We need a DIN rail for our 600 mm distribution boards, sold as a kit with its own fixings to the electricians who fit the boards out. It carries one row of 24 standard modules, 18 mm each, which clip on to the usual 35 mm lips (EN 60715). The slots in their feet are 1.6 to 2 mm deep. Plan on 10,000 kits a year, each under 200 g.

The rail spans two flat steel uprights, 2 mm thick, each with a plain 4.5 mm hole. The holes are 476 mm apart, with 20 mm of free room sideways beyond each. One person fits it from the front, so it should hang by itself before it's tightened, and come off again without anything being taken right out. Our insulating supports go in from the front and lock behind, clear of the uprights. They need an 8.5 mm round opening with 2.5 mm wide wings, 17.5 mm overall, 22.5 mm inboard of each upright hole. We also need a place for an M5 bonding lug towards each end, and people must be able to bolt small accessories anywhere along the rail without drilling. Devices mustn't wander over the fixings.

A full row weighs 3 kg, with its centre of gravity 40 mm in front of the lips. The front plate's window sits 45 mm in front of the lips and has 0.5 mm of play, so we'd like the middle of the row to sag no more than that. Snapping a device on takes 50 N and shouldn't push the rail back more than 1 mm. A 200 N push or pull on one device, straight in or out, mustn't leave the rail bent, and the same shove along the rail mustn't shift it. It's an indoor, dry board, and the rail has to be earthed to the frame at under 0.1 ohm.

---

**What loads the rail**

The rail is a beam 476 mm long between two screws. Three loads matter: 50 N from a device being snapped on, 200 N from a hand, and the steady 30 N of a full row. The last is the smallest, but it hangs well forward and twists the rail all day.

**Depth: 15 mm, not 7.5**

The device lips come in two usual depths. A 7.5 mm deep aluminium hat, 1.5 mm thick, has a second moment of about 470 mm⁴. It bends 50 × 476³ / (48 × 70,000 × 470) = 3.4 mm under the snap-on push. In steel it still bends 1.1 mm. Both miss the 1 mm limit, so I take the 15 mm depth.

**Twist, mass and a slot for accessories**

A 15 mm deep steel rail, 1.5 mm thick, is the ordinary answer. Its strip is about 62 mm wide, so it weighs 62 × 1.5 × 488 × 0.00785 = 356 g, far over the limit. The same section in aluminium is light, but its twist stiffness is only 62 × 1.5³ / 3 × 26 GPa = 1.8 N·m², and the row would sag about 3 mm at the window.

An extrusion can put thickness where it is wanted. The lips stay 1.5 mm, because the tightest device foot has a 1.6 mm slot, and the trough walls match them. The back half is 2.5 mm thick and forms a C-channel: 20 mm wide outside, 15 inside, with an 11 mm mouth between two ledges. The ledges overhang the channel by 2 mm a side and keep a sliding nut, so an accessory can be bolted on almost anywhere between the screws. The 2.5 mm parts give 42 × 2.5³ / 3 = 219 mm⁴ of twist constant. The thin parts and filled corners bring it to about 260, or 6.8 N·m².

The row's torque is 30 × 55 = 1,650 N·mm about the back. The middle turns 1,650 × 476 / (8 × 6.8 × 10⁶) = 0.014 rad, which is about 0.9 mm at the window. That misses 0.5 mm. Walls of about 3.1 mm would cure it, but the kit would then weigh about 210 g. A plain hat with a 3.6 mm floor would just hold 0.5 mm at some 190 g, but a nut has nothing to grip in it. Slot, sag and mass cannot all be had with these sections. I keep the slot and the mass, so the section must be reworked with more of its metal in the web before the die is ordered, and piercing tried first, as the 2.5 mm wings will be narrower than that web is thick. If 0.5 mm still can't be had under 200 g, the buyer must choose between a heavier kit and a window with more play.

**Hanging the rail single-handed**

With plain round holes, the electrician would hold the rail up while driving both screws. Instead the screws are started first, with about 3.5 mm left under their heads, and the rail is hung on them.

The left end has an open slot, 5.5 mm wide and 8.75 mm deep. The right end has a keyhole: a 10.5 mm eye that passes the 9.5 mm head, and a 5.5 mm neck pointing outward. The slot goes under the left head, the eye goes over the right one, and the rail slides about 6 mm left until the shank meets the end of the neck. Two keyholes would also work, but the left eye would need about 8 mm more rail, and a loosened rail could lift straight off.

Each fixing centre is 6 mm from the rail's end, which leaves 3.25 mm of metal beyond the neck and makes the rail 488 mm long. To get under the left head, the rail starts 6 + 4.75 = 10.75 mm to the right of home. Its right end then reaches about 17 mm past the upright's hole, inside the 20 mm allowed.

The heads stand up into the mouth while the rail slides. At 11 mm, the mouth clears them by 0.75 mm a side and also lets an 8 mm driver through.

**Screws that cut their own earth path**

The uprights have plain 4.5 mm holes, so the kit has two bought M5 × 8 thread-forming pan head screws in zinc-plated steel, with a T25 recess. Each head has twelve small ribs beneath, and those that land on metal bite through the rail's oxide. At 5 Nm, with friction of 0.3 under the ribs, each clamps with about 5,000 / (0.3 × 3.7 + 0.5) = 3.1 kN. On the keyhole's 31 mm² of seat that is 100 MPa, under the alloy's yield of 170 MPa.

**Keeping devices off the screws**

End clamps would do this, but they are more loose pieces. Instead, four stops are pressed forward out of the lips' edges. They leave 437 mm clear for a row of 432 mm. Each stands 0.8 mm proud, so lip and stop together are 2.3 mm deep and will not enter a 2 mm foot slot.

Steep flanks would stop a foot more squarely, but the lip is already hardened. At 45 degrees its edge would stretch about 17%. At 25 degrees it stretches about 9%, near the limit of 8 to 10% for this temper.

**From extrusion to finished rail**

The rail is 6063-T6 aluminium, extruded as one open, symmetric section. Ten thousand rails use nearly 5 km of it a year, enough to justify a profile of our own. It is sawn to length. One press stroke then pierces the openings, notches the slot and forms the stops.

The punches must pass through the mouth, so the 10.5 mm eye is about as large as it can be. The support openings have their 17.5 mm wings along the rail for the same reason. No hole, wing or bridge is narrower than the 2.5 mm web; the tightest bridge, between the keyhole's eye and the nearest wing, is exactly that.

Two 6 mm holes, 90 mm from each end, take the M5 bonding lugs, and there is a 2.5 mm hole just inboard of the open slot. Piercing from the front leaves the burrs on the flat back, where they are brushed off. The rail gets no coating, since anodising would insulate its seats and an indoor, dry board calls for none.

**Order of fitting**

Start the screws, hang the rail, slide it home and tighten to 5 Nm. Check the earth. Fit supports and accessories next, because the row covers the trough; sliding nuts are put in from an end, and then the bonding lugs bolted on, before the rail is hung. Then snap on the devices and fit the front plate. To remove the bare rail, loosen both screws one turn, slide it 6 mm right, swing the keyhole end forward and draw the slot free.

**Check against the brief**

- **Devices:** met at nominal size only. The lips are 35 mm across, with 437 mm clear for 432. At 1.5 mm thick they have only 0.1 mm of play in the tightest foot, less than an extrusion's usual tolerance, so the order for the profile must hold them under 1.6 mm, and the extrusion's scatter has to be gauged with one.
- **Mass:** met, at about 180 g: 175 for the rail and 5 for the screws.
- **Room and fitting:** met, with 17 mm used of 20. The rail hangs unaided and the screws stay in.
- **Snap-on push:** met. The rail bends 50 × 476³ / (48 × 70,000 × 2,700) = 0.6 mm at mid-span, and about 0.8 mm at the lip if one lip takes it all.
- **200 N in or out:** met. Bending gives 23,800 × 9.2 / 2,700 = 81 MPa at mid-span. One device puts 100 N on the tip of each lip, over 18 mm: the lip sees 100 × 4 / 6.75 = 59 MPa, the trough wall 100 × 4.75 / 6.75 = 70 MPa and a ledge 100 × 7.5 / 18.75 = 40 MPa. Local and beam bending together come to about 120 MPa, under the yield of 170.
- **200 N along the rail:** to be tested. On paper, two seats at 3.1 kN and 0.15 friction hold 930 N, or about 560 N if forming the thread still takes 2 of the 5 Nm.
- **Sag of a full row:** missed, at about 0.9 mm against 0.5.
- **Earth under 0.1 ohm:** to be tested. The joints have no fault-current rating yet: they must be tested at the board's fault current before any kit is sold, and if they fail, a conductor from a bonding lug to the frame has to carry it.
- **Supports and bonding lugs:** openings provided as asked. Whether a support passes the 11 mm mouth, locks behind the reworked web and clears the uprights isn't shown, and has to be tried with one before the die is ordered.
- **Accessories:** the slot is there; the nut and its safe load are to be tested.
- **Devices kept off the fixings:** to be tested. A foot with a 2 mm slot meets only 0.3 mm of stop.

Two more weak spots remain. The stops' edges are stretched close to their limit, so the first pressings need a look for cracks; if any show, the stops must be made wider, with shallower flanks. A 2 mm upright holds only 2.5 turns of thread, so 5 Nm must be tried in one; if the thread strips, the torque has to come down, and slip and earth be tested at the lower figure. None of the changes named here is in the model yet: it still has the section with the 2.5 mm web, and no earth conductor to the frame.

design.py (build123d, millimetres) builds the pieces and their assembly, and ends with product, the parts list, where each made piece names the folder of its shop programs. Its other words: bodies: what moves as one, the first standing still; order: each copy with the way it comes from, and how far; stands: false if it is held, hung or bolted down; mounted: what a wall, door or bench holds; beside: lies by the product; part_of: the larger machine; carries: the load of its use; yearly: how many are made in a year; spec: the ratings, loads, sizes and flows of such a product; tools: tool points with their payload.

FILE: design.py
"""Aluminium top-hat rail for a distribution board, with its two fixing screws."""
from math import atan2, cos, degrees, radians, sin, tan

from build123d import *


# Rail: x along it, z from the back of the web to the front of the lips
LENGTH = 488
WIDTH = 35
DEPTH = 15
TROUGH_W = 27
WALL = 1.5  # lips and trough walls
LEDGE_Z = 8  # front face of the ledges
MOUTH_W = 11  # between the ledges
BACK_W = 20  # outside of the C-channel behind the ledges
WEB = 2.5  # web, sides and ledges of the C-channel, thick against the twist of an overhanging row
EDGE_R = 0.5
LIP_R = 1.5  # where the front of a lip turns into the trough
TROUGH_R = 1  # where a trough wall meets its ledge, inside

# Openings pierced in the web, each placed from the nearer end
END_X = LENGTH / 2
FIXING_X = END_X - 6
SLOT_W = 5.5  # ISO 273 medium clearance for M5
KEYHOLE_X = END_X - 12
KEYHOLE_D = 10.5  # passes the screw's head
PEG_X = END_X - 28.5
PEG_D = 8.5
WING_SPAN = 17.5
WING_W = 2.5
BOND_X = END_X - 90
BOND_D = 6
LOCATOR_X = -(END_X - 13)
LOCATOR_D = 2.5
BLEND_R = 1.5  # where a wing or the keyhole's neck leaves its eye
LEAD_IN_R = 1  # at the mouth of the open slot

# Stops at the ends of the device row, pressed forward out of the edge of each lip
STOP_X = END_X - 23.5
STOP_W = 4  # at the foot
STOP_L = 3  # in from the edge
STOP_H = 0.8  # lip and stop together are too thick for the slot of a device's foot, 2 at most
STOP_FLANK = 65  # off the press's stroke: a shallow ramp, since the T6 lip bears little stretch

# Screw: DIN 7500 M5x8, pan head as ISO 14583; 5 Nm forms its thread and seats it
SCREW_D = 5  # the three-lobed shank is drawn round
SCREW_L = 8
PITCH = 0.8
TIP_D = 4
TIP_L = 2 * PITCH
HEAD_D = 9.5
HEAD_H = 3.7
RIM_H = 1.7
CROWN_D = 5  # the flat round the recess
CROWN_R = 8
RECESS_D = 4.5  # ISO 10664 no. 25, over the lobes
RECESS_CORE = 3.2
FLUTE_R = 0.9  # between the lobes
RECESS_DEPTH = 1.8
RIBS = 12  # under the head: they bite through the rail's oxide to earth it, and lock the screw
RIB_H = 0.2
RIB_L = 1.6
RIB_CIRCLE = 7.4

LEAN = atan2((WIDTH - BACK_W) / 2, DEPTH - WALL)
RAIL_AT = (0, 0, (BACK_W / 2 - EDGE_R) * cos(LEAN) + EDGE_R * (1 - sin(LEAN)))
# In the board, a row of devices hangs in front of the lips
ROW_Z = DEPTH + 40  # its centre of gravity
ROW_AT = [0, -ROW_Z * cos(LEAN), RAIL_AT[2] + ROW_Z * sin(LEAN)]
ROW_WEIGHT = {"newtons": 30, "way": [0, -sin(LEAN), -cos(LEAN)]}
SCREWS_Y = -28
STANDING_AT = (-9, SCREWS_Y, HEAD_H)
DROOP = atan2((HEAD_D - TIP_D) / 2, SCREW_L)
LYING_AT = (6, SCREWS_Y, HEAD_D / 2 * cos(DROOP))


def rail_section():
    """The extruded section: a top hat whose floor opens into a C-channel."""
    lip, trough, back, mouth = WIDTH / 2, TROUGH_W / 2, BACK_W / 2, MOUTH_W / 2
    corners = {  # round one half, each with its radius
        (back, 0): EDGE_R,
        (back, LEDGE_Z - WEB): EDGE_R,
        (trough, LEDGE_Z - WEB): TROUGH_R + WALL,
        (trough, DEPTH - WALL): EDGE_R,
        (lip, DEPTH - WALL): EDGE_R,
        (lip, DEPTH): EDGE_R,
        (trough - WALL, DEPTH): LIP_R,
        (trough - WALL, LEDGE_Z): TROUGH_R,
        (mouth, LEDGE_Z): EDGE_R,
        (mouth, LEDGE_Z - WEB): EDGE_R,
        (back - WEB, LEDGE_Z - WEB): EDGE_R,
        (back - WEB, WEB): EDGE_R,
    }
    with BuildSketch() as section:
        Polygon(*corners, *[(-y, z) for y, z in reversed(corners)], align=None)
        for (y, z), radius in corners.items():
            fillet([section.vertices().sort_by_distance((side, z))[0] for side in (y, -y)], radius)
    return section.sketch


def winged_opening():
    with BuildSketch() as opening:
        Circle(PEG_D / 2)
        SlotOverall(WING_SPAN, WING_W)
        fillet(opening.vertices().sort_by_distance((0, 0))[:4], BLEND_R)
    return opening.sketch


def keyhole():
    neck = FIXING_X - KEYHOLE_X
    with BuildSketch() as opening:
        Circle(KEYHOLE_D / 2)
        SlotCenterPoint((neck / 2, 0), (neck, 0), SLOT_W)
        fillet(opening.vertices().filter_by_position(Axis.X, 0, KEYHOLE_D / 2), BLEND_R)
    return opening.sketch


def web_openings():
    with BuildSketch() as openings:
        with Locations((KEYHOLE_X, 0)):
            add(keyhole())
        with Locations((-PEG_X, 0), (PEG_X, 0)):
            add(winged_opening())
        with Locations((-BOND_X, 0), (BOND_X, 0)):
            Circle(BOND_D / 2)
        with Locations((LOCATOR_X, 0)):
            Circle(LOCATOR_D / 2)
    return openings.sketch


def row_stops(root=0):
    """The form of the four stops on a face at z = 0; the root runs on below it, into the lip's round edge."""
    spread = root * tan(radians(STOP_FLANK))
    with BuildPart() as stops:
        with BuildSketch(Plane.XY.offset(-root)):
            with GridLocations(2 * STOP_X, WIDTH, 2, 2):
                SlotOverall(2 * (STOP_L + spread), STOP_W + 2 * spread, rotation=90)
        extrude(amount=root + STOP_H, taper=STOP_FLANK)
        Box(LENGTH, WIDTH, DEPTH, mode=Mode.INTERSECT)
    return stops.part


def embossed_rail():
    with BuildPart() as rail:
        extrude(Plane.YZ * rail_section(), END_X, both=True)

        # Each stop stands on the front of its lip and leaves a hollow behind
        add(Pos(Z=DEPTH) * row_stops(root=EDGE_R))
        add(Pos(Z=DEPTH - WALL) * row_stops(), mode=Mode.SUBTRACT)
    return rail.part


def make_rail():
    with BuildPart() as rail:
        add(embossed_rail())
        extrude(web_openings(), WEB, mode=Mode.SUBTRACT)

        # Open slot, notched in the left end
        with BuildSketch():
            SlotCenterPoint((-END_X, 0), (-FIXING_X, 0), SLOT_W)
        extrude(amount=WEB, mode=Mode.SUBTRACT)
        fillet(rail.edges().filter_by(Axis.Z).sort_by_distance((-END_X, 0, 0))[:2], LEAD_IN_R)
    return rail.part


def make_screw():
    with BuildPart() as screw:
        with BuildSketch(Plane.XZ):
            with BuildLine():
                side = Polyline((CROWN_D / 2, HEAD_H), (0, HEAD_H), (0, -SCREW_L), (TIP_D / 2, -SCREW_L),
                                (SCREW_D / 2, TIP_L - SCREW_L), (SCREW_D / 2, 0), (HEAD_D / 2, 0), (HEAD_D / 2, RIM_H))
                RadiusArc(side @ 0, side @ 1, CROWN_R)
            make_face()
        revolve(axis=Axis.Z)

        # Six-lobed recess
        with BuildSketch(Plane.XY.offset(HEAD_H)):
            Circle(RECESS_D / 2)
            with PolarLocations(RECESS_CORE / 2 + FLUTE_R, 6):
                Circle(FLUTE_R, mode=Mode.SUBTRACT)
        extrude(amount=-RECESS_DEPTH, mode=Mode.SUBTRACT)

        # Earthing ribs
        with BuildSketch(*[place * Rot(Y=90) for place in PolarLocations(RIB_CIRCLE / 2, RIBS)]):
            RegularPolygon(RIB_H, 4)
        extrude(amount=RIB_L / 2, both=True)
    return screw.part


if __name__ == "__main__":
    rail, screw = make_rail(), make_screw()
    assembly = Compound(children=[
        Location(RAIL_AT, (90 - degrees(LEAN), 0, 0)) * rail,  # Rail-1
        Location(STANDING_AT, (180, 0, 0)) * screw,  # Fixing screw-1
        Location(LYING_AT, (degrees(DROOP) - 90, 0, 0)) * screw,  # Fixing screw-2
    ])

product = {
    "name": "DIN rail 35 x 15 for a distribution board, with two fixing screws",
    "yearly": 10000,
    "part_of": "distribution board",
    "pieces": {
        "Rail": {"folder": "rail", "material": "aluminium 6063-T6", "finish": "aluminium"},
        "Fixing screw": {
            "bought": "DIN 7500 M5x8 thread-forming pan head screw, T25, with earthing ribs under the head, zinc plated",
            "material": "steel", "finish": "zinc steel", "grams": 2.7,
            "threads": [{"male": True, "d": SCREW_D, "pitch": -PITCH, "from": [0, 0, 0], "to": [0, 0, -SCREW_L]}],
        },
    },
    "bodies": {"rail": ["Rail-1"]},
    "order": [
        {"put": ["Rail-1"]},
        {"put": ["Fixing screw-1", "Fixing screw-2"], "from": [0, -1, 0], "travel": 20},
    ],
    "stands": False,
    # The board holds the rail only at its slot and keyhole, by the two screws in its uprights
    "mounted": ["Rail-1"],
    # The screws are supplied loose
    "beside": ["Fixing screw-1", "Fixing screw-2"],
    "carries": [{"on": ["Rail-1"], **ROW_WEIGHT}],
    "spec": {
        "mates": [["Rail-1", "DIN rail"]],
        "loads": [
            {"on": "Rail-1", "newtons": 50, "way": [0, cos(LEAN), -sin(LEAN)]},  # a device being snapped on
            {"on": "Rail-1", "at": ROW_AT, **ROW_WEIGHT},
        ],
        # With both screws loosened a turn, the rail slides 6 to the keyhole's eye; that end swings forward
        # over its screw's head, and 5 more of slide draw the open slot from under the other head
        "swap": {"pull": [1, 0, 0], "grip": "Rail-1", "release": "fixing screws", "live": False, "tools": True},
        "size": [LENGTH, None, None],
        "grams": 180,
    },
}
